**Above-knee artificial leg with laced socket and microprocessor knee (left side)**

**Who needs it**
- A public health service buys by tender for people with a medium-length thigh stump.
- Any of its limb workshops must be able to fit, align and repair the leg, and swap sections with those of other suppliers.

**Wearer and loads**
- Body mass up to 100 kg (1,000 N). Walking peaks are 1.3 times that, on heel and on ball.
- Bare thigh about 350 mm round at the lower end, 480 mm at the top. It swells and shrinks through the day, so the wearer adjusts the fit without tools.
- Structural strength to ISO 10328 for this body mass.

**What it must do**
- Bend to at least 110°.
- Resist bending with 100 N m from straight to 90°, for stairs and sitting down, yet swing freely in walking.
- Let a seated wearer turn the lower leg aside by hand to change shoes. It locks again when straight and holds 20 N m.
- Socket flexion settable over at least 12°.
- Alignment of 6° each way at every adapter. Shank length set at fitting.

**Interfaces**
- Socket face: four M6 on a 36 mm square.
- Pyramid adapters: 16.2 mm across the top, 11 mm high, flanks at 8°, on a dome of 26 mm radius.
- A shoe 310 mm long and 100 mm wide inside, with a 10 mm heel.

**Limits**
- Whole leg at most 5 kg.
- Knee at most 90 mm wide, to pass under trousers.
- One charge lasts 24 h with 5,000 strides. Protection IP22.

**Making**
- 1,500 legs a year.
- The maker builds orthopaedic components. It has no carbon-laminate work.

The designer's answer:

**What the loads come to**

Three cases size the leg.

- **Toe:** 1,300 N on the ball acts 115 mm ahead of the tube's axis and 124 mm ahead of the knee. That is 1,300 × 0.124 = 161 N m, and it pushes the knee straight.
- **Heel:** 1,300 N lands 38 mm behind the ankle's axis and 29 mm behind the knee, so it also bends the knee with 38 N m.
- **Sitting down:** the knee resists 100 N m while it bends.

The toe load goes through structure alone. The other two also need a knee that resists, and sitting down sets how much.

**Where the choices lie**

| Choice | Taken | Weighed against | Why that loses |
|---|---|---|---|
| Knee resistance | hydraulic damper, two small valves | motor and gearbox | 100 N m over 90° in 2 s is 79 W; the valve motors are 0.6 W each |
| Damper crank | 26 mm | 20 mm | at 150 bar only 87 N m at 90° |
| Turning joint | above the knee | at the ankle | there it spins the foot but can't bring it across the lap |
| Forefoot spring | two leaves of 4.76 mm | one of 6.73 mm, equally strong | 1.4 times as stiff |
| Knee frame | cast shell | milled from solid | starts as a 4.5 kg block, with an inside that is hard to reach |

**A socket that closes on the limb**

Two copolyester shells of 2.5 mm lap over each other. Each stands on a rail hinged to a cast cup, so the laces can swing both rails in. Two bought 42 mm reels tighten the lower and upper laces separately. Guide strips sewn to the inner shell carry the laces. A magnet in the cup holds the liner's steel cap, with an estimated 150 N.

The cup carries five M6 inserts a side on an arc of 130 mm radius, 7.5° apart. The bracket's cheeks use three at a time, which gives three settings over 15°. At 176 N m, the most that the damper can pass up, the four outer screws, 17 mm from the middle one, take 176 / (4 × 0.017) = 2.6 kN each, or 129 MPa on 20 mm² of thread.

**Turning the leg aside**

The rotator's steel flange runs in an aluminium housing under a threaded ring. A sprung wedge, tapered 5° a side, drops into the one notch where the leg is straight. At 20 N m it carries 20 / 0.0176 = 1.1 kN. A 3 mm push on the button frees it, with about 0.2 mm to spare at the notch. The lock lies in the receiver's wall and takes room from the pyramid there, so this adapter tilts 6° where the others tilt 7°. At 6° the pyramid's corner swings out to 12.8 mm from the axis, and the pocket's radius is 13 mm; one of 12.5 mm would stop it at 5.4°. Toward the lock the corner reaches 12.2 mm, and the pushed-in wedge stands at 12.4 mm; a push of 3.4 mm would take it to 12 mm, into the pyramid's way. Tilted toward the lock about both axes at once, the two angles may add up to only about 6°, or the wedge can't go fully in.

The housing's underside rises 1.5 mm beside the seat to clear the rod's eye, which a flatter one would meet at about 4° of backward tilt. Leaned fully back, the housing meets the eye at a knee angle of about 106°, when the leg is folded by 112°. From about 2° of backward tilt on, it meets the eye before the knee reaches its stop bar.

**Braking with oil**

The bore is 24 mm and the relief valve opens at 150 bar: 452 mm² × 15 MPa = 6.8 kN. The lever to the knee axis is 19.3 mm straight, 25.2 mm at 30° and 17.2 mm at 90°, which gives 130, 170 and 117 N m. The peak is 176 N m at 45°, where the lever is the whole crank. The stroke is 42 mm.

- **Rod:** 8 mm. Even if the whole 169 mm between the eyes were rod, it would buckle only at 14 kN.
- **Pivot pin:** 8 mm, in double shear at 68 MPa.
- **Knee bearings:** 3.4 kN on each needle bearing of 12 × 10 mm, 28 MPa.
- **Return:** a spring under the piston gives about 1.3 N m at the straight stop and 2.8 N m at 60°.
- **Rod volume:** a sprung floating piston in the cylinder's tail takes it up.

Each valve is a hollow rotary spool with opposed windows, so pressure doesn't push it sideways. Its 100:1 gearmotor gives 0.03 N m, enough for 10 N of drag at the spool's 3 mm radius. It turns at 500°/s, so the full 105° takes 0.21 s.

When straight, the head's nose meets a soft bumper and, one degree later, a steel bar 23 mm ahead of the axle. The toe load puts 161 / 0.023 = 7 kN on that bar, shared by two bosses.

**Shank and foot**

The 34 × 2 mm tube sees 1,300 × 115 / 1,520 mm³ = 98 MPa in bending, and 6 MPa more from the load itself. It is cut to length and clamped in the frame's foot.

The fore leaves are 40.4 mm wide at the front edge of the shim that bears them, 305 mm³ together. The load lies 101 mm ahead of that edge: 1,300 × 101 / 305 = 430 MPa. The heel leaves, 3.04 × 40 mm, see 1,300 × 51 / 123 = 540 MPa on average at the front of their bend. The outer one reaches further back and carries more, an estimated 580 MPa. A thin base leaf ties toe to heel. The foot's pyramid leans back 5.5° to suit the shoe's heel.

**Pieces and how they are made**

| Pieces | Material | Process | What it asks of the shape |
|---|---|---|---|
| Frame | aluminium A356, T6 | gravity die casting on a sand core | walls mostly 3 to 4.5 mm; bores and flange seats machined |
| Cup, rails | aluminium A356, T6 | investment casting | 0.6 mm stock where they fit |
| Cylinder, knee head, bracket | 7075-T6 | milling | straight drillings, closed by plugs |
| Rotator housing, gland, inserts, tube | 7075-T6 | turning | round forms |
| Knee and foot pyramids, rotator top | 42CrMo4 | turning, then milled flanks | round blank |
| Pyramid plate | 42CrMo4 | investment casting | pocket drilled afterwards |
| Double adapter, ankle receiver | titanium grade 2 | turning, milling | |
| Leaves | spring steel | laser cutting, rolling | one thickness each, wide bends |
| Shells, guides, covers | copolyester, TPU, PC-ABS | injection moulding | draft, one opening direction |
| Foot shell, liner | rubber, silicone | moulding | |

Reels, bearings, seals, check and relief valves, gearmotors, sensors and cell are bought.

**Wires and water**

No wire crosses the knee. The valve motors' leads loop under the damper's lower pivot, where it moves least. A bonded cover shuts in board and cell, and a drain leads out just above the frame's floor. The ankle sensor's lead coils inside the tube and plugs into a sealed socket in that floor, so the tube comes out without opening the knee.

**Building and servicing**

1. Build the socket on its cup.
2. Fill and close the damper.
3. Fit board and cell, plug in the leads, bond the board's cover, then pin in the damper.
4. Fit stop bar, head and axle, then the caps and rear cover.
5. Bolt up the foot and stretch on its shell.
6. Join the sections with set screws and align them.

One screw and two clips hold the rear cover.

**Check against the brief**

| Target | Verdict |
|---|---|
| 110° bend | met, 124°; with the rotator leaned fully back the knee stops at about 106°, with the leg folded by 112°, so the pad still missing there must land between 104° and 106° |
| 100 N m to 90° | met by calculation, 117 N m at 90° |
| Free swing | to be tested |
| Turn aside, lock at 20 N m | turning met; lock to be tested |
| Socket flexion 12° | met, 15° in three settings |
| Alignment 6° | met, 6° at the rotator and 7° elsewhere, about either axis |
| Interfaces, shank length | met: four M6 on a 36 mm square; pyramids 16.2 mm across and 11 mm high, flanks at 8°, dome of 26 mm radius; tube cut to length |
| Fitting, repair and swapping in any workshop | sections part at those pyramids, so they swap; fitting and repair to be tried in a limb workshop |
| Shoe 310 × 100 mm, 10 mm heel | met, foot 282 × 87 mm, its pyramid leaned back 5.5° |
| Knee 90 mm wide | met, 76 mm over the caps |
| 5 kg | met on estimate, about 4 kg; to be weighed |
| 24 h | about 300 mAh a day from 900 mAh; to be tested |
| ISO 10328 | missed at the cast cup by estimate, 194 MPa against a yield of 185; the rest to be tested, once every piece has been worked out for the standard's static loads, which exceed these walking peaks |
| IP22, fit on the thigh over the day without tools | to be tested |
| 1,500 a year, no carbon laminate | no carbon laminate used; the processes suit the number, but machine hours have still to be worked out |

**Trade-offs, and what stays open**

- Braking falls to 55 N m at 110° and almost nothing at the last stop, because the crank nears its dead centre.
- Steel leaves make a stiff toe, with an estimated 4 mm of give at the ball under body weight. The heel leaves work harder than the fore leaves.
- With the rotator leaned back by more than about 2°, a full bend ends on the rod's eye and not on the stop bar, and bends the rod. Only 10 N m on its 4.6 mm neck, 9.6 mm³, would be about 1,000 MPa. The knee head's heel needs a hard pad, chosen at fitting, that lands on the stop bar first. The model doesn't have it yet, and the leg can't be released without it.
- The cast cup is too weak. An estimated 110 MPa at 100 N m becomes about 177 MPa at the toe's 161 N m, and 194 MPa at the 176 N m of a fully shut damper at 45°, against a yield of 185 MPa. It needs more section there before the strength test, and more than the yield alone asks: the toe load returns at every step, and handbooks give this alloy only 60 to 90 MPa under millions of reversals.
- The piston joint is small: 6.4 kN on 9.2 mm² of land and 16.6 mm² of neck is about 250 MPa, but the land alone would see nearly 700. The preload that keeps the neck sharing, and the steel's heat treatment, must be settled before release.

The cup's added section has still to be worked out, and the model that follows doesn't have it. To bring the toe load's 177 MPa down to 60, the cup needs about three times the section modulus where it is worked hardest, in the room that bracket, rails and liner leave, or else a stronger casting alloy. This holds up the leg's release, because the cup could give way under the wearer.

design.py (build123d, millimetres) builds the pieces and their assembly, and ends with product, the parts list, where each made piece names the folder of its shop programs. Its other words: bodies: what moves as one, the first standing still; joins: how the copies of a body hold; joints: a tree, each at 0 in the pose drawn; stops: copies that meet at the end of a range; loops: pins that close a linkage; springs: their two ends; cables: drawn only; order: each copy with the way it comes from, and how far; show: about six seconds of the product at work; stands: false if it is held, hung or bolted down; mounted: what a wall, door or bench holds; carries: the load of its use; yearly: how many are made in a year; spec: the ratings, loads, sizes and flows of such a product; turn: leaves its place by turning; drives: what moves each axis; tools: tool points with their payload. Part 1 of 5:

FILE: design.py
import functools
import itertools
import math
from bisect import bisect
from itertools import accumulate

from build123d import *

# A left above-knee leg: laced two-shell socket, rotator, microprocessor knee with a hydraulic damper, sensor tube and leaf-spring foot.
# In every frame x points to the back, y to the inner side and z toward the hip.

# ---- Rating
BODY_MASS, BODY_WEIGHT, BRAKING_NM, OIL_BAR = 100, 1000, 100, 150  # the relief valve's 150 bar brake 130 N m straight, 170 at 30 degrees and 117 at 90

# ---- Pose and skeleton
LEAN, FLEX, FULL_FLEX = 21, 57, 124
KNEE_HEIGHT = 462
TUBE_X, ANKLE_Z = -9, -331
PIVOT_Z = -153  # lower damper pivot
CRANK, CRANK_RISE = 26, 35  # upper damper eye on the knee head; its dead centre lies beyond the stop
CUP_X, CUP_Z, CUP_TILT = -27, 117.2, 8
SHELL_Y, SHELL_Z, SHELL_TILT = -7, 64, 8.5
WRAP_SHIFT = 3  # the inner shell's axis lies further out, so that it laps over the outer shell

# ---- Modular pyramid and receiver (the trade's standard adapter face)
PYRAMID_TOP, PYRAMID_H, PYRAMID_LEAN, PYRAMID_D = 16.2, 11, 8, 19.5
DOME_R, DOME_FLAT = 26, 11
POCKET_R, SEAT_R, POCKET_DEPTH = 13.5, 15.5, 14.5  # room for 7 degrees of tilt each way
SET_SCREW_D, SET_SCREW_Z, SET_SCREW_TIP = 8, 6.2, 0.6  # M8 x 1.25; the tips' height on the pyramid, and their chamfer
HUB_R, HUB_DROP = 16, 7.5  # the hub under a pyramid's dome
STEM_D, STEM_END, STEM_BORE, STEM_BORE_TOP, HUB_FOOT_R = 18, -9.3, 10, 21, 14  # the knee's pyramid is bonded into the head, and reaches down round the axle
STEM_HOLE_D, KEY_D, KEY_L, KEY_PLAY, KEY_GRIP = 12.5, 3, 8, 0.1, 0.01  # the axle passes its stem with room to spare, and two dowels clock it
SPIGOT_D, SPIGOT_H, SPIGOT_TAP, DOWEL_D, DOWEL_L, DOWEL_X, DOWEL_PROUD = 16, 6.5, 12, 5, 10, 11.8, 3.5  # the foot's pyramid is screwed down on two dowels
HEAD_PYRAMID_Z, ROTATOR_PYRAMID_Z, DOUBLE_L = 25.5, 50, 45
PLATE_W, PLATE_T, PLATE_CORNER, HOLE_SQUARE, PLATE_DOME = 49, 4.5, 5, 36, 8.4  # four-hole socket face, M6
SPACER_T, M6_CLEAR, CHEEK_HOLE_D = 2.66, 6.6, 6.4
PIN_GRIP = 0.03  # a hardened pin (m6) in its reamed hole

# ---- Socket. Places on the shells are (degrees from the outer side toward the front, height above the lower rim).
SHELL_CURVE, SHELL_SPAN = (66.5, 73, 73.5, 87, 100.5, 87.5), (-10, 290)  # control radii of the outer shell's face
SHELL_T, WRAP_GAP = 2.5, 0.8
OUTER_PULL = 20
OUTER_EDGE = [[(-56, 0), (-4, 0), (42, 0), (89, 0)], [(89, 0), (87.5, 85), (86, 175)],
              [(86, 175), (85, 194), (80.5, 209), (70, 222), (56, 238), (40, 255), (25, 267), (6, 273), (-11, 270), (-24, 261), (-38, 246), (-51, 228), (-60, 203)], [(-60, 203), (-58, 100), (-56, 0)]]
FRONT_GUIDE = [(60, 1, 24), (64, 45, 26), (68, 108, 28), (71, 154, 28), (76, 186, 24), (83, 198, 12)]  # laced edge and width
REAR_GUIDE = [(366, 5, 26), (364, 46, 25), (362, 87, 27), (359, 108, 32), (347, 135, 38), (332, 166, 24), (323, 179, 10)]
INNER_BRIM = [(90, 199), (112, 192), (145, 179), (180, 172), (220, 178), (265, 190), (298, 188), (317, 180)]
GUIDE_OVERHANG, GUIDE_T, LACE_D = 1.5, 3.6, 1.1
FRONT_LACES, REAR_LACES = (13, 35, 56, 105, 162, 187), (16, 38, 60, 106, 145, 166)
FRONT_STITCHES, REAR_STITCHES = (6, 24, 42, 60, 78, 172), (10, 27, 46, 65, 84, 140, 150)
STITCH_L, STITCH_W, STITCH_IN, STITCH_FLOOR, NEEDLE_HOLE_D, THREAD_D = 6.2, 1.2, 14, 1.8, 1.5, 0.6  # each stitch lies in a groove between two holes through guide and shell
FLEX_SLOTS = [[(80, 147), (70, 147), (62, 149), (58.5, 157), (60, 172)], [(-24, 139), (-14, 140), (-4, 143), (2, 151), (3, 161), (1, 170)]]
FLEX_SLOT_W = 4.4
BRIM_LACE = [(45, 220), (38, 225), (29, 228), (20, 226), (14, 221)]
DIAL_ANGLE, DIAL_MID, DIAL_PITCH = 30, 153, 65
DIAL_D, DIAL_FACE_D, DIAL_BODY_D, DIAL_TOP = 42, 35, 33, 17
CARRIER_H, CARRIER_R, CARRIER_WAIST, CARRIER_T = 4.6, 22.5, 17, 2
EYE_R, EYE_ANGLE = 24.5, 106
RAIL_W, RAIL_TIP_W, RAIL_L, RAIL_T, RAIL_PROUD = 55, 46, 84, 4, 0.8
RAIL_SLOT_W, RAIL_MID, RAIL_WEB, RAIL_FLAT, RAIL_FLAT_W, RAIL_WINDOW = 11, 42.5, 2, 0.2, 15, 10
RAIL_HOLE_D, RAIL_PITCH, RAIL_HOLES, RAIL_SCREWS = 5.1, 9, 8, (0, 3, 6)  # a row of holes in the slot's floor sets the length, and three take screws
SEAT_BORDER, SEAT_BORDER_T, SEAT_T, SEAT_PLAY = 9, 1.4, 1.8, 0.2
BACKING, BACKING_X, BACKING_T, BACKING_R, BACKING_DEEP = (76, 42, 12), -3.5, 1.52, 65, 2.9  # a rolled plate is bonded inside each shell, and spreads the rail's moment over the wall
SLEEVE_D, SLEEVE_L, SLEEVE_FLANGE_D, SLEEVE_FLANGE_T = 11, 4.85, 15, 0.8  # each sleeve nut is bonded into plate and wall, and bears on the rail itself
HINGE_Y = {-1: 62, 1: 67}  # outer and inner hinge
HINGE_Z, KNUCKLE_R, KNUCKLE_W, KNUCKLE_PLAY, KNUCKLE_GAP, RAIL_GAP, KNUCKLE_CORNER = 21, 5, 11, 0.1, 1.2, 1.4, 1.6  # the cup's and the rail's knuckles take turns; their flanks are milled
EAR_IN, EAR_OUT, EAR_BOSS_R, EAR_BOSS_X = 28.1, 35, 3.5, 36.5  # an ear of the cup flanks each edge of a rail, so that each pin is held on both sides of its bush
HINGE_PIN_D, HINGE_PIN_L, HINGE_BUSH_D, HINGE_BUSH_L, DRIFT_D = 4, 30, 5.5, 10, 4.2
CAST_STOCK = 0.6  # milled off the wax castings where they fit
RAIL_CLOSE = 3  # degrees that each rail swings in
CUP_OUTSIDE = [(0, 3), (20, 4), (35, 8.6), (48, 14.8), (56, 24), (60, 36), (61, 58)]
CUP_INSIDE = [(19, 6), (34.2, 10.6), (46.8, 16.5), (54.3, 25), (58.1, 36.5), (59.1, 58)]
CUP_SWELL, CUP_SWELL_OFF = [(32.5, 8), (62, 36)], 50  # a cone about an axis beside the cup's
CUP_RIM, CUP_SIDE_RIM, HINGE_FOOT, HINGE_CHIN = 40, {-1: 53, 1: 42}, 9.4, 12.6
PAD_Y, PAD_T, PAD_HALF, PAD_EDGE, PAD_CHAMFER, PAD_BLEND, INSERT_D, INSERT_PITCH = 35, 8, 41, 5.8, 1.5, 6, 8, 1
FLEXION_R, FLEXION_STEP, FLEXION_Z = 130, 7.5, 1  # five holes on an arc: 15 degrees of socket flexion
CHEEK_T, CHEEK_EDGE, SWING_GAP = 4.4, 6.5, 0.5  # the cheeks' tops, the pads' edges and the lanes' floors are arcs about the holes' centre, so that the cup swings through all three settings
BRACKET_BOSS, BRACKET_LANE, LANE_CORNER = 10, 25.6, 2.381
CHEEK_SPOT_D, CHEEK_SPOT = 11, 0.6  # each screw's head lies in a spot face
POT_D, POT_H, POT_Z, MAGNET_D, MAGNET_H = 34, 8, 6, 25, 5
LINER_CAP_T, ANCHOR_D, ANCHOR_Z, ANCHOR_T, ANCHOR_HOLES, ANCHOR_HOLE_D = 2, 48, 3, 1, 8, 4  # the cap's flange lies in the silicone, which runs through its holes
LINER_T, LINER_CUSHION, LINER_GAP, LINER_TOP, TEXTILE_T, TEXTILE_LOW = 2.8, 7, 9, 205, 0.8, 34
GRIP_W, GRIP_L, GRIP_T, GRIP_Z = 30, 90, 6, 3

ROTATOR_R, ROTATOR_LOW, ROTATOR_HIGH = 26.5, 24.3, 44.8  # at 6 degrees of tilt its underside clears the head's lugs, and the rod's eye up to a knee angle of about 106 degrees
ROTATOR_FLOOR, FLANGE_TOP, RING_D, RING_PITCH = 36.2, 41.2, 42, 1
ROTATOR_POCKET_R = 13  # the lock lies in its wall, so it tilts 6 degrees, not 7
LOCK_ANGLE, LOCK_Z, LOCK_TRAVEL, BUTTON_D, BUTTON_HEAD_D = 135, 30.5, 3, 5, 9  # pushed in, the wedge clears both the notch and the tilted pyramid
WEDGE_IN, WEDGE_OUT, WEDGE_W, WEDGE_LOW, WEDGE_TAPER, WEDGE_PLAY = 15.4, 18.9, 6, 27, 5, 0.03

# ---- Knee frame. Rows: height, half width, front, back, fullness (back, front), widest line.
FRAME = [(-228, 19.6, -28.6, 10.6, (2, 2), -9), (-205, 21.3, -29, 13.6, (2, 2), -7.5), (-182, 25, -30.5, 22.5, (2.2, 2), -5), (-160, 28.5, -32.5, 34, (2.4, 2.1), -2),
         (-143, 29.5, -32.5, 43, (2.5, 2.1), 1), (-118, 29, -31, 47, (2.6, 2.05), 5), (-95, 29, -31.5, 47.5, (2.6, 2.05), 5), (-70, 30, -34.5, 47, (2.6, 2.05), 3), (-50, 31, -38.5, 46, (2.6, 2.1), 0),
         (-32, 32, -42.5, 45, (2.6, 2.15), -4), (-10, 33.3, -45, 44, (2.6, 2.25), -6), (5, 33.3, -45, 44, (2.6, 2.3), -6), (22, 31.4, -42, 42, (2.6, 2.3), -5)]
FRAME_ROOM = [(-205, 17.6, -25.4, 10, (2, 2), -7.5), (-182, 21.4, -27.1, 19, (2.2, 2), -5), (-160, 25, -29.1, 30.5, (2.4, 2.1), -2), (-143, 26.2, -29.2, 39.4, (2.5, 2.1), 1),
              (-118, 25.8, -27.8, 43.6, (2.6, 2.05), 5), (-95, 25.8, -28.3, 44.2, (2.6, 2.05), 5), (-70, 26.8, -31.2, 44, (2.4, 2.05), 3), (-50, 27.5, -35.2, 30, (2, 2.1), -2),
              (-32, 28, -39.2, 24, (2, 2.15), -6), (-10, 28.8, -41.7, 32, (2, 2.25), -6), (5, 28.8, -41.7, 44, (2.6, 2.3), -6), (22, 28.2, -38.8, 42, (2.6, 2.3), -5)]  # the wall swells toward its rear edge under the axle
FRAME_TOP, SOCKET_TOP, SOCKET_END, SOCKET_D, FLOOR_T = 19.5, -205, -248, 38.6, 3.2
FRAME_EDGE = [(20.5, FRAME_TOP, 18), (16, -11, 30), (2, -43, 42), (38, -93, 80), (58, -135)]
KNEE_CAP_R, KNEE_CAP_TOP, LOBE_R, KNEE_CAP_T, PIP_R, PIP_H = 15.5, 38, 6, 1.4, 2.6, 0.6
KNEE_SEAT_Y, KNEE_INSERT_D, KNEE_FLANGE_D, NEEDLE_D, NEEDLE_L = 32.2, 20, 24, 16, 10
STOP_X, STOP_D, STOP_HALF, STOP_OVER, BUMPER_D, BUMPER_BORE, BUMPER_L = -23, 8, 30.4, 1, 12, 7.6, 12  # the bumper gives for one degree, then metal meets metal
BOSSES = [(2.5, 0, 16, 23.6), (-14.5, 3, 5, 24), (STOP_X, 0, 7.5, 22.8), (0, PIVOT_Z, 10, 19)]  # x, z, radius and inner face: the axle's, a bridge, the stop bar's and the damper's
PIVOT_RING_D, PIVOT_SEAT_Y, PIVOT_INSERT_D, PIVOT_CAP_D, PIVOT_D, PIVOT_HALF = 17, 28, 14, 10.6, 8, 25.5
COVER = [(-199, 12, 35, 15), (-183, 14.5, 36.5, 15.5), (-173, 17, 38, 17), (-160, 18.7, 38.5, 20), (-142, 18.7, 41, 28), (-130, 18.7, 43, 32), (-119, 18.7, 44.5, 32), (-100, 18.7, 44.5, 33)]  # height, half width, back, rim
COVER_T, COVER_SCREW_Z, COVER_TAB_X, COVER_CLIP = 1.8, -190, 20.5, (33, -117)
HEAD_HALF, HEAD_TOP, HEAD_LUG, HEAD_HUB, HEAD_SLOT, AXLE_D = 22, 18, 21.6, 13, 14, 12
TUBE_D, TUBE_BORE, TUBE_END, TUBE_RING_H = 34, 30, -310.5, 4
TICK_PITCH, TICKS = 5, 10
CLAMP_D, CLAMP_H, CLAMP_Z, CLAMP_SCREW_X, CLAMP_HALF, SLIT = 44.5, 17, -245.2, 26.5, 12, 2.6
CLAMP_SINK_D, CLAMP_SINK = 9, 3  # the screw's head is partly sunk

# ---- Damper, heights from its lower pivot
BORE_D, ROD_D, ACCUMULATOR_D, BORE_FLOOR, ACCUMULATOR_ROOF, LEAD_ANGLE = 24, 8, 22, 7.5, -9, 20  # every sealing bore starts with a lead-in
BLOCK_HALF, BLOCK_FOOT, BLOCK_TOP, BLOCK_BACK, MANIFOLD_BACK, MANIFOLD_LOW, MANIFOLD_HIGH = 15.5, -16, 108, 21.3, 33.8, 12, 44.5
TAIL_R, TAIL_END, CAP_THREAD_D, CAP_THREAD_L, CAP_FLANGE_T, CAP_FLOOR = 13.5, -35.5, 24, 5, 1.8, -35.8
GLAND_THREAD_D, GLAND_THREAD_L, GLAND_PILOT_D, GLAND_LOW, GLAND_FLANGE_T = 27, 7, 25, 92.3, 1.5
LOW_PORT_Z, VALVE_PORT_Z, TOP_PORT_Z, PORT_D, PLUG_D, PLUG_L = 25, 36, 93, 3.3, 4, 3.5
VALVE_X, VALVE_Y, SPOOL_D, SPOOL_TOP, VALVE_TURN = 26.5, 9.5, 6, 41, 105
RISER_X, RISER_Y, RISER_D, RISER_PLUG_D, RISER_PLUG_L = 16.5, 9.5, 5.5, 6, 4  # each way is at most 12 diameters deep from where the drill's nut stops
GALLERY_SEAT_Z, GALLERY_D, GALLERY_PLUG_D, GALLERY_PLUG_L, GALLERY_PLUG_Z = 27.8, 7, 8, 5, 96.5  # the gallery comes down from the top, in a rib of its own, and meets the inner riser
RECESS_D, RECESS_W, RECESS_AT = 17, 2, 9.2  # a disc cutter opens the bores into the risers and the gallery
FLOOR_VALVE_X, FLOOR_VALVE_D, FLOOR_HOLE_D, CHECK_L = 8.3, 5, 4, 6  # drilled and fitted from the accumulator's side
MOTOR_D, MOTOR_L, MOTOR_NOSE_D, MOTOR_NOSE_L, MOTOR_THREAD_L, RUN_OUT = 10, 27, 8, 4, 4.4, 1.6
PISTON_H, PISTON_DROP, EYE_DROP, EYE_R_OUT, EYE_W, BUSH_D, BUSH_L = 8, 87, 15, 7, 12, 10, 12  # at the extension stop the piston stays 1.7 short of the gland
FLOAT_H, FLOAT_CROWN, FLOAT_RESERVE = 8.5, 2, 3.4  # spare oil for 50 K of cold; the spring leaves room for 45 K of heat
CORD, GROOVE_W, GROOVE_DEPTH = 1.5, 2, 1.32  # O-rings of 1.5 cord, squeezed by an eighth

# ---- Electronics
BOARD_L, BOARD_W, BOARD_T, BOARD_X, BOARD_Z, BOARD_LEAN, BOARD_SCREWS = 88, 24, 1.6, -26.6, -74, 8.5, (-23, 37)
BOARD_CORNER, BOARD_HOLE_D = 2, 2.5
PLUGS = {"BT1": (-39.5, -5, 3), "J2": (-39.5, 5, 2), "J3": (-15.5, -5.6, 6), "J4": (-15.5, 5.6, 6), "J5": (-31, -5.6, 4), "J6": (-31, 5.6, 4)}  # place on the board, poles
PLUG_H = 6.3
CELL = (62, 25.5, 6.2)  # with its protection circuit; 2.5 stay free beside it
CELL_X, CELL_Y, CELL_Z = 6.5, -24.1, -103
HOOD_T, HOOD_FACE, HOOD_CORNER, HOOD_BACK, HOOD_PULL = 1.2, BLOCK_HALF + 0.6, 8, 21.5, 26  # one cover shuts board, plugs and cell in against the frame's wall, and passes just outside the damper
HOOD_TOP, HOOD_FOOT = [(-50, -22), (-22, -29.5, 6), (-9, -42, 10), (HOOD_BACK, -70.5, 4)], -137  # its roof sheds drips to the back
HOOD_NOTCHES, HOOD_NOTCH_L = [(-17.8, 14.2, 23, HOOD_FOOT), (-17.8, -17.6, -13, HOOD_FOOT), (-13, -28, -24, -37)], 14  # x, from y to y, z
BEEPER, SOUND_HOLE_D, SOUND_HOLE_PITCH = (27, -6.2), 1.2, 2.4  # its place on the board; the cover's holes for it are too fine for drips
COIL_D, COIL_T, COIL_X, COIL_Z, COIL_TILT, CHARGER_SEAT_D, CHARGER_MAGNET = 18, 2, 34.6, -172, 5, 20, (10, 3)
JACK_X, JACK_D, JACK_PITCH, DRAIN_D = -14, 8, 0.75, 3  # the sealed socket for the tube's lead, in the frame's floor

# ---- Foot, from the base of its pyramid. Rows: x, outer side, inner side, sole, top, fullness (top, sole), widest line.
FOOT_SHELL = [(-178, -10, 41, -125, -114, (2.6, 3), -121), (-160, -28, 45, -128.5, -110, (2.6, 3), -121), (-140, -36, 48, -134.5, -103, (2.5, 3.2), -121), (-115, -39, 48, -139.3, -93, (2.3, 3.4), -121),
              (-90, -39, 46, -140.3, -82, (2.2, 3.4), -121), (-66, -37, 42, -138, -66, (2.2, 3.4), -121), (-48, -35.5, 39, -135.5, -42, (2.3, 3.4), -121), (-30, -34, 36, -135.5, -14, (2.5, 3.4), -121),
              (0, -33.5, 34, -139, 2, (2.6, 3.4), -121), (26, -33.5, 32, -142.3, -4, (2.4, 3.2), -121), (46, -32.5, 28, -143.5, -26, (2.2, 3), -121), (61, -28, 22, -142.8, -56, (2.1, 2.8), -121),
              (72, -20, 14, -139.3, -86, (2, 2.5), -121), (78, -8, 2, -130, -105, (2, 2.2), -121)]
HEEL_TIP = (79.2, -4, -2, -122.5, -117, (2, 2), -121)
FOOT_T, FOOT_RIM_T, FOOT_ROOM_FRONT, FOOT_RIBS = 2.3, 5.5, -180, (-17.5, -12, -6.5, 6.5, 12, 17.5)
HEEL_PAD_X, NUT_GROOVE_W, NUT_GROOVE_H = 24, 10, 8.5  # the heel stands on a solid pad, which is grooved for the tie nuts
HEEL_LIP, HEEL_LIP_T, TOE_CHEEKS, HEEL_CHEEKS, FOOT_STRETCH = 5, 4, (-131, -124), (39, 46), 0.25  # the shell is stretched over the leaves
TOES = [(-203, 33, 13, -123.5, -106, -105), (-197, 13.5, 8.6, -124, -110, -102), (-190, -1.5, 8.4, -125.5, -112, -103), (-179, -16, 8.4, -127, -113, -105), (-162, -29, 7.8, -129, -115, -113)]  # tip, y, half width, sole, top at the nail, top at the knuckle
RIM_Z, RIM_SLOPE, RIM_ROUND = -47.5, 6, 2.5
FOOT_WINDOW = [(-90, -96, 8), (-41, -59, 16), (47, -73, 3), (66, -125, 8), (-12, -115.5, 150), (-62, -118, 4)]
LEAF_W, LEAF_ANGLE, LEAF_START, LEAF_BOLT, LEAF_BOLT_Y, LEAF_CORNER = 40, 47, (18, -16), 27, 11.5, 2.5
FORE_T, HEEL_T, BASE_LEAF_T, LEAF_GAP = 4.76, 3.04, 1.52, 1.52  # peened spring steel with rounded edges
FORE_WIDTHS, HEEL_WIDTHS = [(36, 41, 12, 12), (36, 41, 20, 16)], [(LEAF_W, LEAF_W, 36), (18, LEAF_W, 36)]  # at each end and each bend: widest where the moment is greatest
BASE_WIDTHS = (LEAF_W, LEAF_W, 24, 24, 24, LEAF_W, LEAF_W)
LEAF_WINDOW_D, LEAF_WINDOW_AT, FORE_SLOT_L = 17, 12.5, 28  # a hole, in the fore leaves a slot, lightens the clamped ends, where they carry least
HEEL_BEND, HEEL_R, HEEL_SLOPE, HEEL_ENDS = 44.6, (38, 34.5), 11, (56, 26)  # outer and inner leaf
FORE_BEND, FORE_R, FORE_ANGLE, FORE_TIP, FORE_END, TOE_R, BALL_Z = 66, 55, 36, -114.5, -138, 43, -128
TOE_BOLTS, HEEL_BOLTS, M5_CLEAR = (-131.5, -121), (33, 44), 5.5  # they tie the base leaf to the others
ADAPTER_R, ADAPTER_TOE_R = 21.5, 24.5
HEEL_TILT = 5.5  # the pyramid leans back in its adapter, so that it stands plumb in a shoe with a 10 mm heel; as drawn the ankle's screws have turned the toes up again by that angle


def sind(a):
    return math.sin(math.radians(a))


def cosd(a):
    return math.cos(math.radians(a))


def tand(a):
    return math.tan(math.radians(a))


def dome_z(r):
    """The height of the pyramid's dome at radius r, from the pyramid's base."""
    return math.sqrt(DOME_R ** 2 - r ** 2) - math.sqrt(DOME_R ** 2 - DOME_FLAT ** 2)


def damper_at(flex):
    """Length between the damper's eyes, and its backward tilt, at that knee angle."""
    x, z = CRANK * cosd(CRANK_RISE - flex), CRANK * sind(CRANK_RISE - flex) - PIVOT_Z
    return math.hypot(x, z), math.degrees(math.atan2(x, z))


SEAT_DROP = -dome_z(SEAT_R)
DOUBLE_Z = ROTATOR_PYRAMID_Z - SEAT_DROP
PLATE_PYRAMID_Z = DOUBLE_Z + DOUBLE_L - SEAT_DROP
PLATE_Z = PLATE_PYRAMID_Z + PLATE_DOME
BRACKET_Z = PLATE_Z + PLATE_T + SPACER_T
ROTATOR_Z = HEAD_PYRAMID_Z - SEAT_DROP
EYE_X, EYE_Z = CRANK * cosd(CRANK_RISE), CRANK * sind(CRANK_RISE)
DAMPER_L, DAMPER_TILT = damper_at(FLEX)
FLOAT_Z = ACCUMULATOR_ROOF - FLOAT_RESERVE - FLOAT_H - (damper_at(0)[0] - DAMPER_L) * (ROD_D / ACCUMULATOR_D) ** 2

SHANK = Pos(0, 0, KNEE_HEIGHT) * Rot(0, LEAN, 0)
THIGH = SHANK * Rot(0, FLEX, 0)
CUP_ON_THIGH = Pos(CUP_X, 0, CUP_Z) * Rot(0, CUP_TILT, 0)
CUP = THIGH * CUP_ON_THIGH
OUTER_ON_CUP = Pos(0, SHELL_Y, SHELL_Z) * Rot(SHELL_TILT, 0, 0)
INNER_ON_CUP = OUTER_ON_CUP * Pos(0, -WRAP_SHIFT, 0)
OUTER, INNER = CUP * OUTER_ON_CUP, CUP * INNER_ON_CUP
DAMPER = SHANK * Pos(0, 0, PIVOT_Z) * Rot(0, DAMPER_TILT, 0)
FOOT = SHANK * Pos(TUBE_X, 0, ANKLE_Z)
UPRIGHT = Plane((0, 0, 0), x_dir=(0, 0, 1), z_dir=(1, 0, 0))
OUTWARD, INWARD = Rot(90, 0, 0), Rot(-90, 0, 0)  # turn a piece's z to the outer or the inner side
FLIP = Rot(180, 0, 0)
SIDES = (-1, 1)  # outer, inner
LOW = (Align.CENTER, Align.CENTER, Align.MIN)
HIGH = (Align.CENTER, Align.CENTER, Align.MAX)


# ---- Outlines

def strokes(points, closed=True):
    """Lines and arcs through points: (u, v), (u, v, corner radius), or (u, v, 0, R) if it is reached by an arc (R > 0 turns left). Each stroke is (from, to, R), with R = 0 for a line."""
    count, ends = len(points), []
    for k, p in enumerate(points):
        here = Vector(p[0], p[1])
        if len(p) == 3 and p[2] and (closed or 0 < k < count - 1):
            a, b = (here - Vector(*points[k - 1][:2])).normalized(), (Vector(*points[(k + 1) % count][:2]) - here).normalized()
            turn = math.atan2(a.cross(b).Z, a.dot(b))
            back = p[2] * math.tan(abs(turn) / 2)
            ends += [(here - a * back, 0), (here + b * back, math.copysign(p[2], turn))]
        else:
            ends.append((here, p[3] if len(p) == 4 else 0))
    pairs = zip(ends, ends[1:] + ends[:closed])
    return [((a.X, a.Y), (b.X, b.Y), r) for (a, _), (b, r) in pairs if (b - a).length > 1e-6]


def outline(points, plane=Plane.XY):
    with BuildSketch(plane) as sketch:
        with BuildLine():
            for a, b, r in strokes(points):
                RadiusArc(a, b, -r) if r else Line(a, b)
        make_face()
    return sketch.sketch


def half_section(points):
    return outline(points, Plane.XZ)


def side_view(points):
    return outline(points, Plane.XZ)


def mirrored(points):
    """An outline and its mirror image across the u axis, as one."""
    return points + [(p[0], -p[1], *p[2:]) for p in points[::-1] if p[1]]


def tube_section(inner, outer, low, high, chamfer=0.3):
    """The half section of a bush or, with inner = 0, of a pin."""
    rim = [(outer - chamfer, low), (outer, low + chamfer), (outer, high - chamfer), (outer - chamfer, high)]
    return [(inner, low), *rim, (inner, high)]


def groove(r, root, z, width=GROOVE_W):
    return [(r, z - width / 2), (root, z - width / 2), (root, z + width / 2), (r, z + width / 2)]


def bar(d, a, b):
    a, b = Vector(a), Vector(b)
    return Solid.make_cylinder(d / 2, (b - a).length, Plane(a, z_dir=b - a))


def between(rows, x, key=0):
    """The row at x, on straight lines between the given ones."""
    k = min(max(bisect([r[key] for r in rows], x), 1), len(rows) - 1)
    t = (x - rows[k - 1][key]) / (rows[k][key] - rows[k - 1][key])
    return [a + (b - a) * t for a, b in zip(rows[k - 1], rows[k])]


# ---- Sculpted bodies

def section(x, y0, y1, z0, z1, n, mid, slope, side):
    """The outline across X at x: y0 to y1 wide at height mid, z0 to z1 high. n: 2 an ellipse, 6 nearly square, as (above, below). Both halves lean in from mid by slope."""
    y, half, edges = (y0 + y1) / 2, (y1 - y0) / 2, []
    for high, power in zip((z1 - mid, z0 - mid), n):
        lean = min(slope * abs(high), 0.6 * half)
        turns = [k * math.pi / 400 for k in range(401)]
        rise = [abs(math.sin(t)) ** (2 / power) if 0 < k < 400 else 0 for k, t in enumerate(turns)]
        fine = [Vector(x, y + (half - lean * r) * math.copysign(abs(math.cos(t)) ** (2 / power), math.cos(t)), mid + high * r) for t, r in zip(turns, rise)]
        run = [0, *accumulate((b - a).length for a, b in zip(fine, fine[1:]))]
        spots = [(bisect(run, s := run[-1] * k / 12) - 1, s) for k in range(1, 12)]
        points = [fine[0], *(fine[i] + (fine[i + 1] - fine[i]) * ((s - run[i]) / (run[i + 1] - run[i])) for i, s in spots), fine[-1]]
        ways = [Vector(0, -lean, way * high).normalized() * (run[-1] / 12) for way in (1, -1)]
        edges.append(Edge.make_spline(points, ways, parameters=list(range(13)), scale=False))
    return Wire([edges[0], Edge.make_line((x, y0, mid), (x, y1, mid))] if side else edges)


def eased(rows, count, reach=5):
    """count rows at even steps, on curves that pass through the given ones and never overshoot them."""
    steps = [math.hypot(b[0] - a[0], max(abs(v - u) for u, v in zip(a[1:reach], b[1:reach]))) for a, b in zip(rows, rows[1:])]
    rates = [[(v - u) / h for u, v in zip(a, b)] for a, b, h in zip(rows, rows[1:], steps)]
    slopes = [rates[0], *([2 * p * q / (p + q) if p * q > 0 else 0 for p, q in zip(a, b)] for a, b in zip(rates, rates[1:])), rates[-1]]
    out = []
    for i in range(count):
        s, k = i * sum(steps) / (count - 1), 0
        while k < len(steps) - 1 and s > steps[k]:
            s, k = s - steps[k], k + 1
        t, h = s / steps[k], steps[k]
        out.append([(1 + 2 * t) * (1 - t) ** 2 * a + t * (1 - t) ** 2 * h * p + t * t * (3 - 2 * t) * b + t * t * (t - 1) * h * q for a, b, p, q in zip(rows[k], rows[k + 1], slopes[k], slopes[k + 1])])
    return out


def domed(row, depth):
    """Rows that close an end over depth."""
    x, y0, y1, z0, z1, n, mid = row
    y = (y0 + y1) / 2
    return [(x + depth * (1 - math.sqrt(1 - f * f)), y + (y0 - y) * f, y + (y1 - y) * f, mid + (z0 - mid) * f, mid + (z1 - mid) * f, n, mid) for f in (0.2, 0.4, 0.6, 0.8, 0.93, 1)]


def laid(rows, count):
    return [(*r[:5], (r[5], r[6]), r[7]) for r in eased([(*r[:5], *r[5], r[6]) for r in rows], count)]


def body(rows, count=24, side=0, draft=0, at=Plane.XY):
    """A smooth solid along X through rows (x, y0, y1, z0, z1, n, mid); with side, only what lies above mid."""
    return Solid.make_loft([at * section(*r, tand(draft), side) for r in laid(rows, count)])


# ---- The socket's surface

def shell_r(z):
    t = (z - SHELL_SPAN[0]) / (SHELL_SPAN[1] - SHELL_SPAN[0])
    return sum(r * math.comb(5, k) * t ** k * (1 - t) ** (5 - k) for k, r in enumerate(SHELL_CURVE))


def radial(angle):
    return Vector(-sind(angle), -cosd(angle), 0)


def on_shell(angle, z, out=0.0):
    return radial(angle) * (shell_r(z) + out) + Vector(0, 0, z)


def shell_plane(angle, z, out=0.0):
    """The plane that touches the shell there: x toward the brim, z outward."""
    along = (on_shell(angle, z + 1) - on_shell(angle, z - 1)).normalized()
    return Plane(on_shell(angle, z, out), x_dir=along, z_dir=radial(angle) - along * radial(angle).dot(along))


def layer(low, high, seam=180):
    """All that lies between low and high outside the outer shell's face; with low None, all inside high."""
    step = (SHELL_SPAN[1] - SHELL_SPAN[0]) / 5
    with BuildPart() as part:
        with BuildSketch(Plane((0, 0, 0), x_dir=radial(seam), z_dir=radial(seam).cross(Vector(0, 0, 1)))):
            with BuildLine():
                outside = Bezier(*[(r + high, SHELL_SPAN[0] + k * step) for k, r in enumerate(SHELL_CURVE)])
                inside = Line((0, SHELL_SPAN[0]), (0, SHELL_SPAN[1])) if low is None else Bezier(*[(r + low, SHELL_SPAN[0] + k * step) for k, r in enumerate(SHELL_CURVE)])
                Line(inside @ 0, outside @ 0)
                Line(inside @ 1, outside @ 1)
            make_face()
        revolve(axis=Axis.Z)
    return part.part.solid()


def panel(runs, low, high, probe, seam):
    """The part of a layer that the runs of (angle, height) fence in, cut square to the shell."""
    fence = []
    for run in runs:
        marks = [0, *accumulate((on_shell(*b) - on_shell(*a)).length for a, b in zip(run, run[1:]))]
        fence.append(Face.make_surface_from_curves(*(Edge.make_spline([on_shell(*p, out) for p in run], parameters=marks) for out in (low - 6, high + 6))))
    return next(s for s in layer(low, high, seam).split(Shell(fence), keep=Keep.ALL) if s.is_inside(on_shell(*probe, (low + high) / 2)))


def rail_outline(grow, start=-8.0):
    """A rail's outline seen from the side, grown at its edges and its top."""
    half = (RAIL_W + (RAIL_TIP_W - RAIL_W) * (start + 1) / RAIL_L) / 2
    points = [(half + grow, start, 0), (RAIL_TIP_W / 2 + grow, RAIL_L + grow, 15 + grow)]
    return points + [(-p[0], *p[1:]) for p in points[::-1]]


def side_prism(points, way=1):
    """An outline (x, z) drawn out from the socket's axis through its outer (1) or inner (-1) side."""
    with BuildPart() as part:
        extrude(side_view(points), amount=110, dir=(0, -way, 0))
    return part.part


# ---- Socket

OUTER_VIEW = Plane((0, 0, 0), x_dir=(0, 0, 1), z_dir=radial(OUTER_PULL))  # looks along the way the outer shell's mould opens


def seat_opening():
    corners = [(Vector(x, -math.sqrt((shell_r(z) - SHELL_T / 2) ** 2 - x * x), z), r) for x, z, r in rail_outline(SEAT_T + 1.6)]
    return outline([(*tuple(OUTER_VIEW.to_local_coords(p))[:2], r) for p, r in corners], OUTER_VIEW)


def slot_outline(points, width):
    """A curved slot through the outer shell."""
    path = Edge.make_spline([tuple(OUTER_VIEW.to_local_coords(on_shell(*p)))[:2] for p in points])
    banks = [[path @ (k / 14) + (path % (k / 14)).cross(Vector(0, 0, way)) * width / 2 for k in range(15)] for way in SIDES]
    with BuildSketch(OUTER_VIEW) as sketch:
        with BuildLine():
            for bank, end, way in zip(banks, (0, 1), SIDES):
                Spline(*bank)
                ThreePointArc(banks[0][-end], path @ end + (path % end) * way * width / 2, banks[1][-end])
        make_face()
    return sketch.sketch


def outer_panel(face):
    with BuildPart() as part:
        add(panel(OUTER_EDGE, -SHELL_T, face, (40, 60), OUTER_PULL + 180))
        extrude(seat_opening(), amount=110, dir=radial(OUTER_PULL), mode=Mode.SUBTRACT)
        for points in FLEX_SLOTS:  # they let the brim give when the wearer sits
            extrude(slot_outline(points, FLEX_SLOT_W), amount=110, dir=radial(OUTER_PULL), mode=Mode.SUBTRACT)
        for k, (angle, z) in enumerate(BRIM_LACE):  # the upper lace dips under the wall at the first and last of these
            way = on_shell(*BRIM_LACE[min(k + 1, 4)]) - on_shell(*BRIM_LACE[max(k - 1, 0)])
            pull = radial(OUTER_PULL)
            with BuildSketch(Plane(on_shell(angle, z), x_dir=way - pull * way.dot(pull), z_dir=pull)):
                SlotOverall(9, 1.5 if 0 < k < 4 else 2.4)
            extrude(amount=8, both=True, mode=Mode.SUBTRACT)
    return part.part


def make_outer_shell():
    return outer_panel(0)


def guide_edge(rows, z):
    """Angle and width of a guide strip's laced edge at that height."""
    return between(eased([(z, angle, width) for angle, z, width in rows], 40, 2), z)[1:]


WRAP_OUT, RAIL_UNDER = WRAP_GAP + SHELL_T, RAIL_PROUD - RAIL_T
OUTER_RAIL, INNER_RAIL = (0, RAIL_UNDER), (180, WRAP_OUT)  # angle, and the rail's underside


RAIL_ROW = [(k - (RAIL_HOLES - 1) / 2) * RAIL_PITCH for k in range(RAIL_HOLES)]


def rail_slot(angle, under):
    """The floor of a rail's slot."""
    return shell_plane(angle, RAIL_MID, under + RAIL_FLAT + RAIL_WEB)


def rail_fixings(angle, under):
    """For each screw of a rail: where its head bears in the slot, and where the sleeve nut's flange bears on the backing plate."""
    heads = [rail_slot(angle, under).location * Pos(RAIL_ROW[k], 0, 0) for k in RAIL_SCREWS]
    return [(head, head * Pos(0, 0, -RAIL_WEB - SLEEVE_L)) for head in heads]


def backing_at(angle, under):
    return rail_slot(angle, under).location * Pos(0, 0, -RAIL_WEB - BACKING_DEEP)


def backing_roll(r):
    """A cylinder about the axis round which the backing plate is rolled."""
    return bar(2 * r, (-RAIL_L, 0, -BACKING_R), (RAIL_L, 0, -BACKING_R))


def make_backing_plate():
    with BuildPart() as part:
        with BuildSketch():
            with Locations((BACKING_X, 0)):
                RectangleRounded(*BACKING)
            with Locations(*[(RAIL_ROW[k], 0) for k in RAIL_SCREWS]):
                Circle(SLEEVE_D / 2 + 0.05, mode=Mode.SUBTRACT)
        extrude(amount=-10)
        add(backing_roll(BACKING_R), mode=Mode.INTERSECT)
        add(backing_roll(BACKING_R - BACKING_T), mode=Mode.SUBTRACT)
    return part.part


def backing_land(angle, under):
    """The land inside the wall on which the backing plate lies, from the rim to beyond the plate."""
    with BuildPart() as part:
        with Locations((BACKING_X + BACKING[0] / 2 + 1, 0, 0)):
            Box(RAIL_L + 4, BACKING[1] + 2, 12, align=(Align.MAX, Align.CENTER, Align.CENTER))
        add(backing_roll(BACKING_R), mode=Mode.SUBTRACT)
    return part.part.moved(backing_at(angle, under)).split(Plane.XY, keep=Keep.TOP) & layer(None, under - 1, angle + 180)


def inner_shell_blank():
    def edge(rows, way):
        return [(guide_edge(rows, z)[0] + way * GUIDE_OVERHANG, z) for z in range(12, rows[-1][1] - 8, 12)]
    front = [(FRONT_GUIDE[0][0] + GUIDE_OVERHANG, 0), *edge(FRONT_GUIDE, 1), INNER_BRIM[0]]
    rear = [INNER_BRIM[-1], *edge(REAR_GUIDE, -1)[::-1], (REAR_GUIDE[0][0] - GUIDE_OVERHANG, REAR_GUIDE[0][1])]
    corner = [rear[-1], (rear[-1][0] - 5, 1.6), (rear[-1][0] - 12, 0)]
    rim = [(corner[-1][0] + (front[0][0] - corner[-1][0]) * k / 8, 0) for k in range(9)]
    with BuildPart() as part:
        add(panel([front, INNER_BRIM, rear, corner, rim], WRAP_GAP, WRAP_OUT, (180, 60), DIAL_ANGLE))
        add(backing_land(*INNER_RAIL))
    return part.part


def make_inner_shell():
    with BuildPart() as part:
        add(inner_shell_blank())
        with Locations(*[nut for _, nut in rail_fixings(*INNER_RAIL)]):
            Cylinder(SLEEVE_D / 2 + 0.05, 12, mode=Mode.SUBTRACT)
        with Locations(*[hole for rows, way in GUIDES for hole in needle_holes(rows, way)]):
            Cylinder(NEEDLE_HOLE_D / 2, 12, mode=Mode.SUBTRACT)
    return part.part


def guide_point(rows, way, z, across, up):
    """A point of a guide strip: across from its laced edge, up from the inner shell."""
    return on_shell(guide_edge(rows, z)[0] + way * math.degrees(across / (shell_r(z) + WRAP_OUT)), z, WRAP_OUT + up)


def guide_pull(rows, way):
    return radial(guide_edge(rows, 115)[0] + way * 12)


GUIDES, STITCHES = [(FRONT_GUIDE, 1), (REAR_GUIDE, -1)], {1: FRONT_STITCHES, -1: REAR_STITCHES}


def stitch_plane(rows, way, z):
    """The floor of a stitch's groove; x runs along it."""
    along, pull = (guide_point(rows, way, z + 1, STITCH_IN, 0) - guide_point(rows, way, z - 1, STITCH_IN, 0)).normalized(), guide_pull(rows, way)
    return Plane(guide_point(rows, way, z, STITCH_IN, STITCH_FLOOR), x_dir=along, z_dir=pull - along * pull.dot(along))

def needle_holes(rows, way):
    """The holes at both ends of each stitch, from the groove's floor; z points out of them."""
    return [Plane(stitch_plane(rows, way, z).from_local_coords((end * STITCH_L / 2, 0, 0)), z_dir=guide_pull(rows, way)).location for z in STITCHES[way] for end in SIDES]


def guide_body(rows, way):
    """A guide strip with its lace channel, slits, and the stitches' grooves and holes, before its underside is cut to the shell."""
    wires = []
    for k in range(17):
        z = rows[0][1] + (rows[-1][1] - rows[0][1]) * k / 16
        width = guide_edge(rows, z)[1]
        spot = functools.partial(guide_point, rows, way, z)
        back = [spot(1.6, GUIDE_T), spot(0.3 * width + 2, GUIDE_T - 0.2), spot(0.65 * width + 1, 2.2), spot(width, 1)]
        under = [back[-1], spot(width + 0.3, -3), spot(7.2, -3), spot(6.6, 1.9), spot(3.2, 1.9), spot(2.6, -3), spot(-0.3, -3), spot(0, 1.6), back[0]]
        wires.append(Wire([Edge.make_spline(back, parameters=[0, 1, 2, 3]), *(Edge.make_line(a, b) for a, b in zip(under, under[1:]))]))
    pull = guide_pull(rows, way)
    with BuildPart() as part:
        add(Solid.make_loft(wires))
        for z in FRONT_LACES if way > 0 else REAR_LACES:
            along = guide_point(rows, way, z + 1, 1.5, 0) - guide_point(rows, way, z - 1, 1.5, 0)
            with BuildSketch(Plane(guide_point(rows, way, z, 1.5, 1), x_dir=along - pull * along.dot(pull), z_dir=pull)):
                Rectangle(2, 8)
            extrude(amount=9, both=True, mode=Mode.SUBTRACT)
        with Locations(*[stitch_plane(rows, way, z).location for z in STITCHES[way]]):
            Box(STITCH_L, STITCH_W, 4, align=LOW, mode=Mode.SUBTRACT)
        with Locations(*needle_holes(rows, way)):
            Cylinder(NEEDLE_HOLE_D / 2, 18, mode=Mode.SUBTRACT)
    return part.part


def guide_strip(rows, way):
    with BuildPart() as part:
        add(guide_body(rows, way))
        add(layer(None, WRAP_OUT), mode=Mode.SUBTRACT)
    return part.part


def make_front_guide():
    return guide_strip(FRONT_GUIDE, 1)


def make_rear_guide():
    return guide_strip(REAR_GUIDE, -1)


def seat_prism(grow, start):
    """The rail's outline drawn out through the seat, with draft."""
    return Solid.make_loft([outline(rail_outline(grow + draft, start), Plane.XZ.offset(y)).face().outer_wire() for y, draft in ((50, -0.2), (85, 0.4))], True)


def make_rail_seat():
    with BuildPart() as part:
        add(layer(0, SEAT_BORDER_T) & side_prism(rail_outline(SEAT_BORDER, 0)))
        add(layer(RAIL_UNDER - SEAT_T, 0.5) & seat_prism(SEAT_T + 0.2, 0))
        add(backing_land(*OUTER_RAIL))
        add(layer(RAIL_UNDER, 5) & seat_prism(SEAT_PLAY, -8), mode=Mode.SUBTRACT)
        with Locations(*[nut for _, nut in rail_fixings(*OUTER_RAIL)]):
            Cylinder(SLEEVE_D / 2 + 0.05, 12, mode=Mode.SUBTRACT)
    return part.part


CARRIER_PLANE = shell_plane(DIAL_ANGLE, DIAL_MID)
DIALS = [CARRIER_PLANE.location * Pos(way * DIAL_PITCH / 2, 0, 0) for way in (-1, 1)]  # lower, upper


def carrier_outline(grow, height):
    reach, r = DIAL_PITCH / 2, CARRIER_R + grow
    quarter = [(reach + r * cosd(a), r * sind(a)) for a in (0, 30, 60, 90, 115)] + [(11, CARRIER_WAIST + grow + 1.2), (0, CARRIER_WAIST + grow)]
    half = quarter + [(-x, y) for x, y in quarter[-2::-1]]
    points = half + [(x, -y) for x, y in half[-2:0:-1]]
    return Wire([Edge.make_spline([(x, y, height) for x, y in points], periodic=True, parameters=list(range(len(points) + 1)))])


EYES = [Pos(way * DIAL_PITCH / 2, 0, 0) * Rot(0, 0, side * EYE_ANGLE) * Pos(EYE_R, 0, 0) for way in (-1, 1) for side in (1, -1)]


def carrier_body():
    with BuildPart() as part:
        add(Solid.make_loft([carrier_outline(grow, height) for grow, height in ((7.5, -9), (5.6, -2.5), (3, 2.6), (-1, CARRIER_H))]))
        with Locations(*EYES):
            with Locations((0, 0, -9)):
                Cone(4.6, 3.2, 13.2, align=LOW)
    return part.part


def carrier_room():
    with BuildPart() as part:
        add(Solid.make_loft([carrier_outline(grow, height) for grow, height in ((5.3, -10), (3.4, -3), (1.3, 1), (-1.5, CARRIER_H - CARRIER_T))]))
        with Locations(*[(way * DIAL_PITCH / 2, 0, -10) for way in (-1, 1)]):
            Cylinder(DIAL_BODY_D / 2 + 0.1, 20, align=LOW)
            with Locations((DIAL_BODY_D / 2, 0, 0)):  # keys the reel's housing
                Box(3.2, 4.2, 20, align=LOW)
        for eye in EYES:
            add(Solid.make_loft([eye * Pos(0.3, 0, z) * Wire.make_rect(3.6 + draft, 2 + draft) for z, draft in ((-10, 0.5), (10, -0.2))], True))
    return part.part


def make_dial_carrier():
    with BuildPart() as part:
        add(carrier_body())
        add(carrier_room(), mode=Mode.SUBTRACT)
        add(layer(None, 0).moved(CARRIER_PLANE.location.inverse()), mode=Mode.SUBTRACT)
    return part.part


def rail_frames(place, side):
    """In the cup's frame: the floor of a rail's slot, and a plane parallel to it on the hinge's axis."""
    slot, way = Plane(place * rail_slot(*side).location), 1 if side[0] else -1
    return slot, Plane((0, way * HINGE_Y[way], HINGE_Z), x_dir=slot.x_dir, z_dir=slot.z_dir)


def rail_gap(way, stock=0.0):
    """The gap for one of the cup's knuckles, along and across the rail from the hinge's axis."""
    half, end = KNUCKLE_W / 2 + KNUCKLE_PLAY - stock, KNUCKLE_R + RAIL_GAP - stock
    return [(-2 * KNUCKLE_R, way * KNUCKLE_W - half), (end, way * KNUCKLE_W - half, KNUCKLE_CORNER), (end, way * KNUCKLE_W + half, KNUCKLE_CORNER), (-2 * KNUCKLE_R, way * KNUCKLE_W + half)]


def rail_gaps(root, stock=0.0):
    with BuildPart() as part:
        for way in SIDES:
            extrude(outline(rail_gap(way, stock), root), amount=12, both=True)
    return part.part


def rail_blank(place, side):
    """A rail in the cup's frame, as it is cast: a curved blade on the shell, a neck, and three knuckles."""
    (angle, under), (slot, root), length = side, rail_frames(place, side), RAIL_ROW[-1] - RAIL_ROW[0]
    blade = (layer(under + 0.02, under + RAIL_T, 90) & side_prism(rail_outline(0, -1), cosd(angle))).moved(place)
    with BuildPart() as part:
        add(blade)
        foot = blade.faces().filter_by(GeomType.PLANE).sort_by(Axis.Z)[0]
        with BuildSketch(Plane(root.origin, x_dir=(1, 0, 0), z_dir=foot.center() - root.origin), mode=Mode.PRIVATE) as heel:
            Rectangle(RAIL_W - 0.6, 2 * KNUCKLE_R - 2.4)
        loft([heel.sketch.face(), foot], ruled=True)
        with Locations(root.origin):
            Cylinder(KNUCKLE_R, RAIL_W, rotation=(0, 90, 0))
        add(rail_gaps(root, CAST_STOCK), mode=Mode.SUBTRACT)
        with BuildSketch(slot):
            with Locations((-RAIL_WINDOW / 2, 0)):
                SlotCenterToCenter(length + RAIL_WINDOW, RAIL_SLOT_W)
        extrude(amount=6, mode=Mode.SUBTRACT)
        with Locations(slot.location * Pos(RAIL_ROW[0] - RAIL_WINDOW, 0, 0)):  # the slot ends in a window under the shells' rim
            Cylinder(RAIL_SLOT_W / 2 - 0.5, 24, mode=Mode.SUBTRACT)
        with BuildSketch(slot.offset(-RAIL_WEB)):  # the flat on which the sleeve nuts bear
            SlotCenterToCenter(length, RAIL_FLAT_W)
        extrude(amount=-3, mode=Mode.SUBTRACT)
    return part.part


def rail(place, side):
    slot, root = rail_frames(place, side)
    with BuildPart() as part:
        add(rail_blank(place, side))
        add(rail_gaps(root), mode=Mode.SUBTRACT)
        add(bar(DRIFT_D, root.origin - (KNUCKLE_W, 0, 0), root.origin + (KNUCKLE_W, 0, 0)), mode=Mode.SUBTRACT)  # lets a drift through to either pin
        for way in SIDES:
            add(bar(HINGE_BUSH_D, root.origin + (way * KNUCKLE_W, 0, 0), root.origin + (way * RAIL_W, 0, 0)), mode=Mode.SUBTRACT)
        with Locations(*[slot.location * Pos(x, 0, 0) for x in RAIL_ROW]):
            Cylinder(RAIL_HOLE_D / 2, 2 * RAIL_T, mode=Mode.SUBTRACT)
    return part.part


def make_outer_rail():
    return rail(OUTER_ON_CUP, OUTER_RAIL)


def make_inner_rail():
    return rail(INNER_ON_CUP, INNER_RAIL)


def on_swing(angle, r=FLEXION_R):
    """A point (x, z) of the cup, so far from the centre about which it swings in the bracket."""
    return (r * sind(angle), FLEXION_Z + FLEXION_R - r * cosd(angle))


FLEXION_HOLES = [on_swing(k * FLEXION_STEP) for k in range(-2, 3)]


def cup_room():
    """The bowl's inside. It is flattened behind each hinge, which thickens the wall there."""
    with BuildPart() as part:
        with BuildSketch(Plane.XZ):
            with BuildLine():
                wall = Spline(*CUP_INSIDE)
                Polyline(wall @ 1, (CUP_INSIDE[-1][0] + 1, 90), (0, 90), (0, POT_Z), wall @ 0)
            make_face()
        revolve(axis=Axis.Z)
        (y0, z0), (y1, z1) = CUP_SWELL
        swell = turned([(y0 + CUP_SWELL_OFF, z0), (y1 + CUP_SWELL_OFF, z0), (y1 + CUP_SWELL_OFF, z1)])
        for way in SIDES:
            add(swell.rotate(Axis.Z, -90 * way).moved(Pos(0, -way * CUP_SWELL_OFF, 0)), mode=Mode.SUBTRACT)
    return part.part


def cup_rim_cut():
    """All that lies above the rim, which rises under each rail."""
    with BuildPart() as part:
        for way in SIDES:
            rim = [(70, CUP_RIM - 3), (52, CUP_RIM + 2, 30), (26, CUP_SIDE_RIM[way], 14)]
            extrude(side_view([(70, 90), *rim, *[(-p[0], *p[1:]) for p in rim[::-1]], (-70, 90)]), amount=75, dir=(0, way, 0))
    return part.part


def cup_pad():
    """The pad for the arc of holes, toward +y, as it is cast. Its edge is chamfered to clear the corner of the bracket's lane."""
    r = FLEXION_R + PAD_EDGE
    end = on_swing(2 * FLEXION_STEP + 0.5, r)
    half = [(*end, 0, r), (PAD_HALF, end[1] + 6, 0, 6.4), (PAD_HALF + 0.5, 30)]
    pad = [*half, (-PAD_HALF - 0.5, 30), (-PAD_HALF, end[1] + 6), (-end[0], end[1], 0, 6.4)]
    with BuildPart() as part:
        extrude(outline(pad, Plane.XZ.offset(-PAD_Y - CAST_STOCK)), amount=PAD_T + CAST_STOCK, dir=(0, -1, 0))
        chamfer(part.faces().sort_by(Axis.Y)[-1].edges().sort_by(Axis.Z)[:3], PAD_CHAMFER + CAST_STOCK)
    return part.part


POCKETS = [(-KNUCKLE_W / 2, KNUCKLE_W / 2), (1.5 * KNUCKLE_W, EAR_IN), (-EAR_IN, -1.5 * KNUCKLE_W)]  # for the rail's three knuckles
POCKET_FLOOR, POCKET_TOP, POCKET_BACK = HINGE_Z - KNUCKLE_R - KNUCKLE_GAP, HINGE_Z + KNUCKLE_R + KNUCKLE_GAP, KNUCKLE_R + 0.3


def pocket_outline(x0, x1, stock=0.0):
    return [(x, z, KNUCKLE_CORNER) for x, z in ((x0 + stock, POCKET_FLOOR + stock), (x1 - stock, POCKET_FLOOR + stock), (x1 - stock, POCKET_TOP + 3 * stock), (x0 + stock, POCKET_TOP + 3 * stock))]


def cup_side(hinge, rim):
    """The hinge leaf that slopes up from the pad, with its two knuckles and two ears, their ribs, and a boss at each pin; toward +y, as it is cast."""
    top = HINGE_Z + KNUCKLE_R
    leaf = [(30, HINGE_FOOT), (PAD_Y + 1.5, HINGE_FOOT), (hinge + KNUCKLE_R, HINGE_CHIN, 8), (hinge + KNUCKLE_R, top, KNUCKLE_R), (30, top + 0.4)]
    with BuildPart() as part:
        extrude(outline(leaf, Plane.YZ), amount=EAR_OUT, both=True)
        for (x0, x1), back in zip(POCKETS, (hinge - POCKET_BACK + CAST_STOCK, 0, 0)):  # the middle one is shallow, so that the two knuckles brace each other
            extrude(outline(pocket_outline(x0, x1, CAST_STOCK), Plane.XZ.offset(-back)), amount=80, dir=(0, 1, 0), mode=Mode.SUBTRACT)
        for way in SIDES:
            rib = [(top - 1, EAR_OUT - 0.8, 40, hinge), (rim - 6, 32.6, 44, 50.6)]
            loft([outline([(way * (w - 3.8), root), (way * w, root), (way * (w - 0.3), y, 1.5), (way * (w - 3.5), y, 1.5)], Plane.XY.offset(z)) for z, w, root, y in rib], ruled=True)
            boss = [(33, HINGE_Z - EAR_BOSS_R - 0.2), (hinge, HINGE_Z - EAR_BOSS_R), (hinge, HINGE_Z + EAR_BOSS_R, 0, EAR_BOSS_R), (33, HINGE_Z + EAR_BOSS_R + 0.2)]
            extrude(outline(boss, Plane.YZ.offset(way * EAR_BOSS_X)), amount=2, dir=(-way, 0, 0))
    return part.part


def cup_blank():
    with BuildPart() as part:
        with BuildSketch(Plane.XZ):
            with BuildLine():
                wall = Spline(*CUP_OUTSIDE, tangents=[(1, 0), (0.03, 1)])
                Polyline(wall @ 1, (0, CUP_OUTSIDE[-1][1]), wall @ 0)
            make_face()
        revolve(axis=Axis.Z)
        for way in SIDES:
            add(cup_pad().rotate(Axis.Z, 90 - 90 * way))
        fillet(part.edges().filter_by(GeomType.BSPLINE).filter_by(lambda edge: 20 < abs(edge.center().Y) < PAD_Y - 1), PAD_BLEND)
        for way in SIDES:
            add(cup_side(HINGE_Y[way], CUP_SIDE_RIM[way]).rotate(Axis.Z, 90 - 90 * way))
        add(cup_room(), mode=Mode.SUBTRACT)
        add(cup_rim_cut(), mode=Mode.SUBTRACT)
        revolve(half_section([(POT_D / 2 + 0.05, POT_Z - 1), (POT_D / 2 + 1.9, POT_Z - 1), (POT_D / 2 + 1.6, POT_Z + 2.8), (POT_D / 2 + 0.05, POT_Z + 2.8)]), Axis.Z)  # centres the magnet pot
    return part.part


PAD_FACE_R, INSERT_TAP_L = FLEXION_R - CHEEK_EDGE - SWING_GAP, PAD_T + 3 * INSERT_PITCH  # the pads are milled as far as the cheeks swing


def make_cup():
    with BuildPart() as part:
        add(cup_blank())
        for way in SIDES:
            face = [(*on_swing(-21, PAD_FACE_R), 0), (*on_swing(21, PAD_FACE_R), 0, PAD_FACE_R), (50, -10), (-50, -10)]
            extrude(outline(face, Plane.XZ.offset(-way * PAD_Y)), amount=40, dir=(0, way, 0), mode=Mode.SUBTRACT)
            for x0, x1 in POCKETS:
                extrude(outline(pocket_outline(x0, x1), Plane.XZ.offset(way * (POCKET_BACK - HINGE_Y[way]))), amount=20, dir=(0, way, 0), mode=Mode.SUBTRACT)
            add(bar(HINGE_PIN_D - PIN_GRIP, (-45, way * HINGE_Y[way], HINGE_Z), (45, way * HINGE_Y[way], HINGE_Z)), mode=Mode.SUBTRACT)
        with Locations(*[Pos(x, 0, z) * side * Pos(0, 0, PAD_Y) for side in KNEE_SIDES for x, z in FLEXION_HOLES]):
            Cylinder(INSERT_D / 2, INSERT_TAP_L, align=HIGH, mode=Mode.SUBTRACT)
            Cylinder((INSERT_D - INSERT_PITCH) / 2, INSERT_TAP_L + RUN_OUT, align=HIGH, mode=Mode.SUBTRACT)
    return part.part


def liner_body(wall=0.0, cushion=0.0):
    """The liner leaves the cup along the cup's axis and bends into the shells' axis."""
    floor = POT_Z + POT_H + 0.3 + cushion
    rows = [(floor, 0, 20), (floor + 2.5, 0, 33 - wall / 2), (27 + cushion * 0.7, 0.1, 44.5 - wall), (44, 0.4, 50 - wall), (SHELL_Z + 4, 0.9, 55.5 - wall)]
    rows += [(SHELL_Z + z, 1, shell_r(z) - LINER_GAP - wall) for z in range(30, LINER_TOP + 30, 30)]
    wires = []
    for z, share, r in eased(rows, 26, 3):
        tilt = SHELL_TILT * share
        centre = Vector(0, (SHELL_Y - (z - SHELL_Z) * sind(SHELL_TILT)) * share, z - max(z - SHELL_Z, 0) * (1 - cosd(SHELL_TILT)))
        wires.append(Wire.make_circle(r, Plane(centre, x_dir=(1, 0, 0), z_dir=(0, -sind(tilt), cosd(tilt)))))
    return Solid.make_loft(wires)


LINER_CAP_AT = Pos(0, 0, POT_Z + POT_H)
LINER_TRIM = Plane.XY.offset(SHELL_Z + LINER_TOP - 21)  # cut to lie under the brim


def make_liner_cover():
    """The knitted cover stops the liner from stretching, slides into the shells and catches in the grip strips."""
    with BuildPart() as part:
        add(liner_body())
        split(bisect_by=LINER_TRIM, keep=Keep.BOTTOM)
        split(bisect_by=Plane.XY.offset(TEXTILE_LOW), keep=Keep.TOP)
        add(liner_body(TEXTILE_T), mode=Mode.SUBTRACT)
    return part.part


def make_liner():
    with BuildPart() as part:
        add(liner_body(TEXTILE_T))
        add(liner_body(LINER_T, LINER_CUSHION), mode=Mode.SUBTRACT)
        split(bisect_by=LINER_TRIM, keep=Keep.BOTTOM)
        add(make_liner_cap().moved(LINER_CAP_AT), mode=Mode.SUBTRACT)
    return part.part


# ---- Knee frame and its covers

def upright(rows):
    return [(z, -half, half, front, back, n, mid) for z, half, front, back, n, mid in rows]


@functools.cache
def frame_skin():
    return body(upright(FRAME), 22, at=UPRIGHT)


@functools.cache
def frame_inside():
    return body(upright(FRAME_ROOM), 22, at=UPRIGHT)
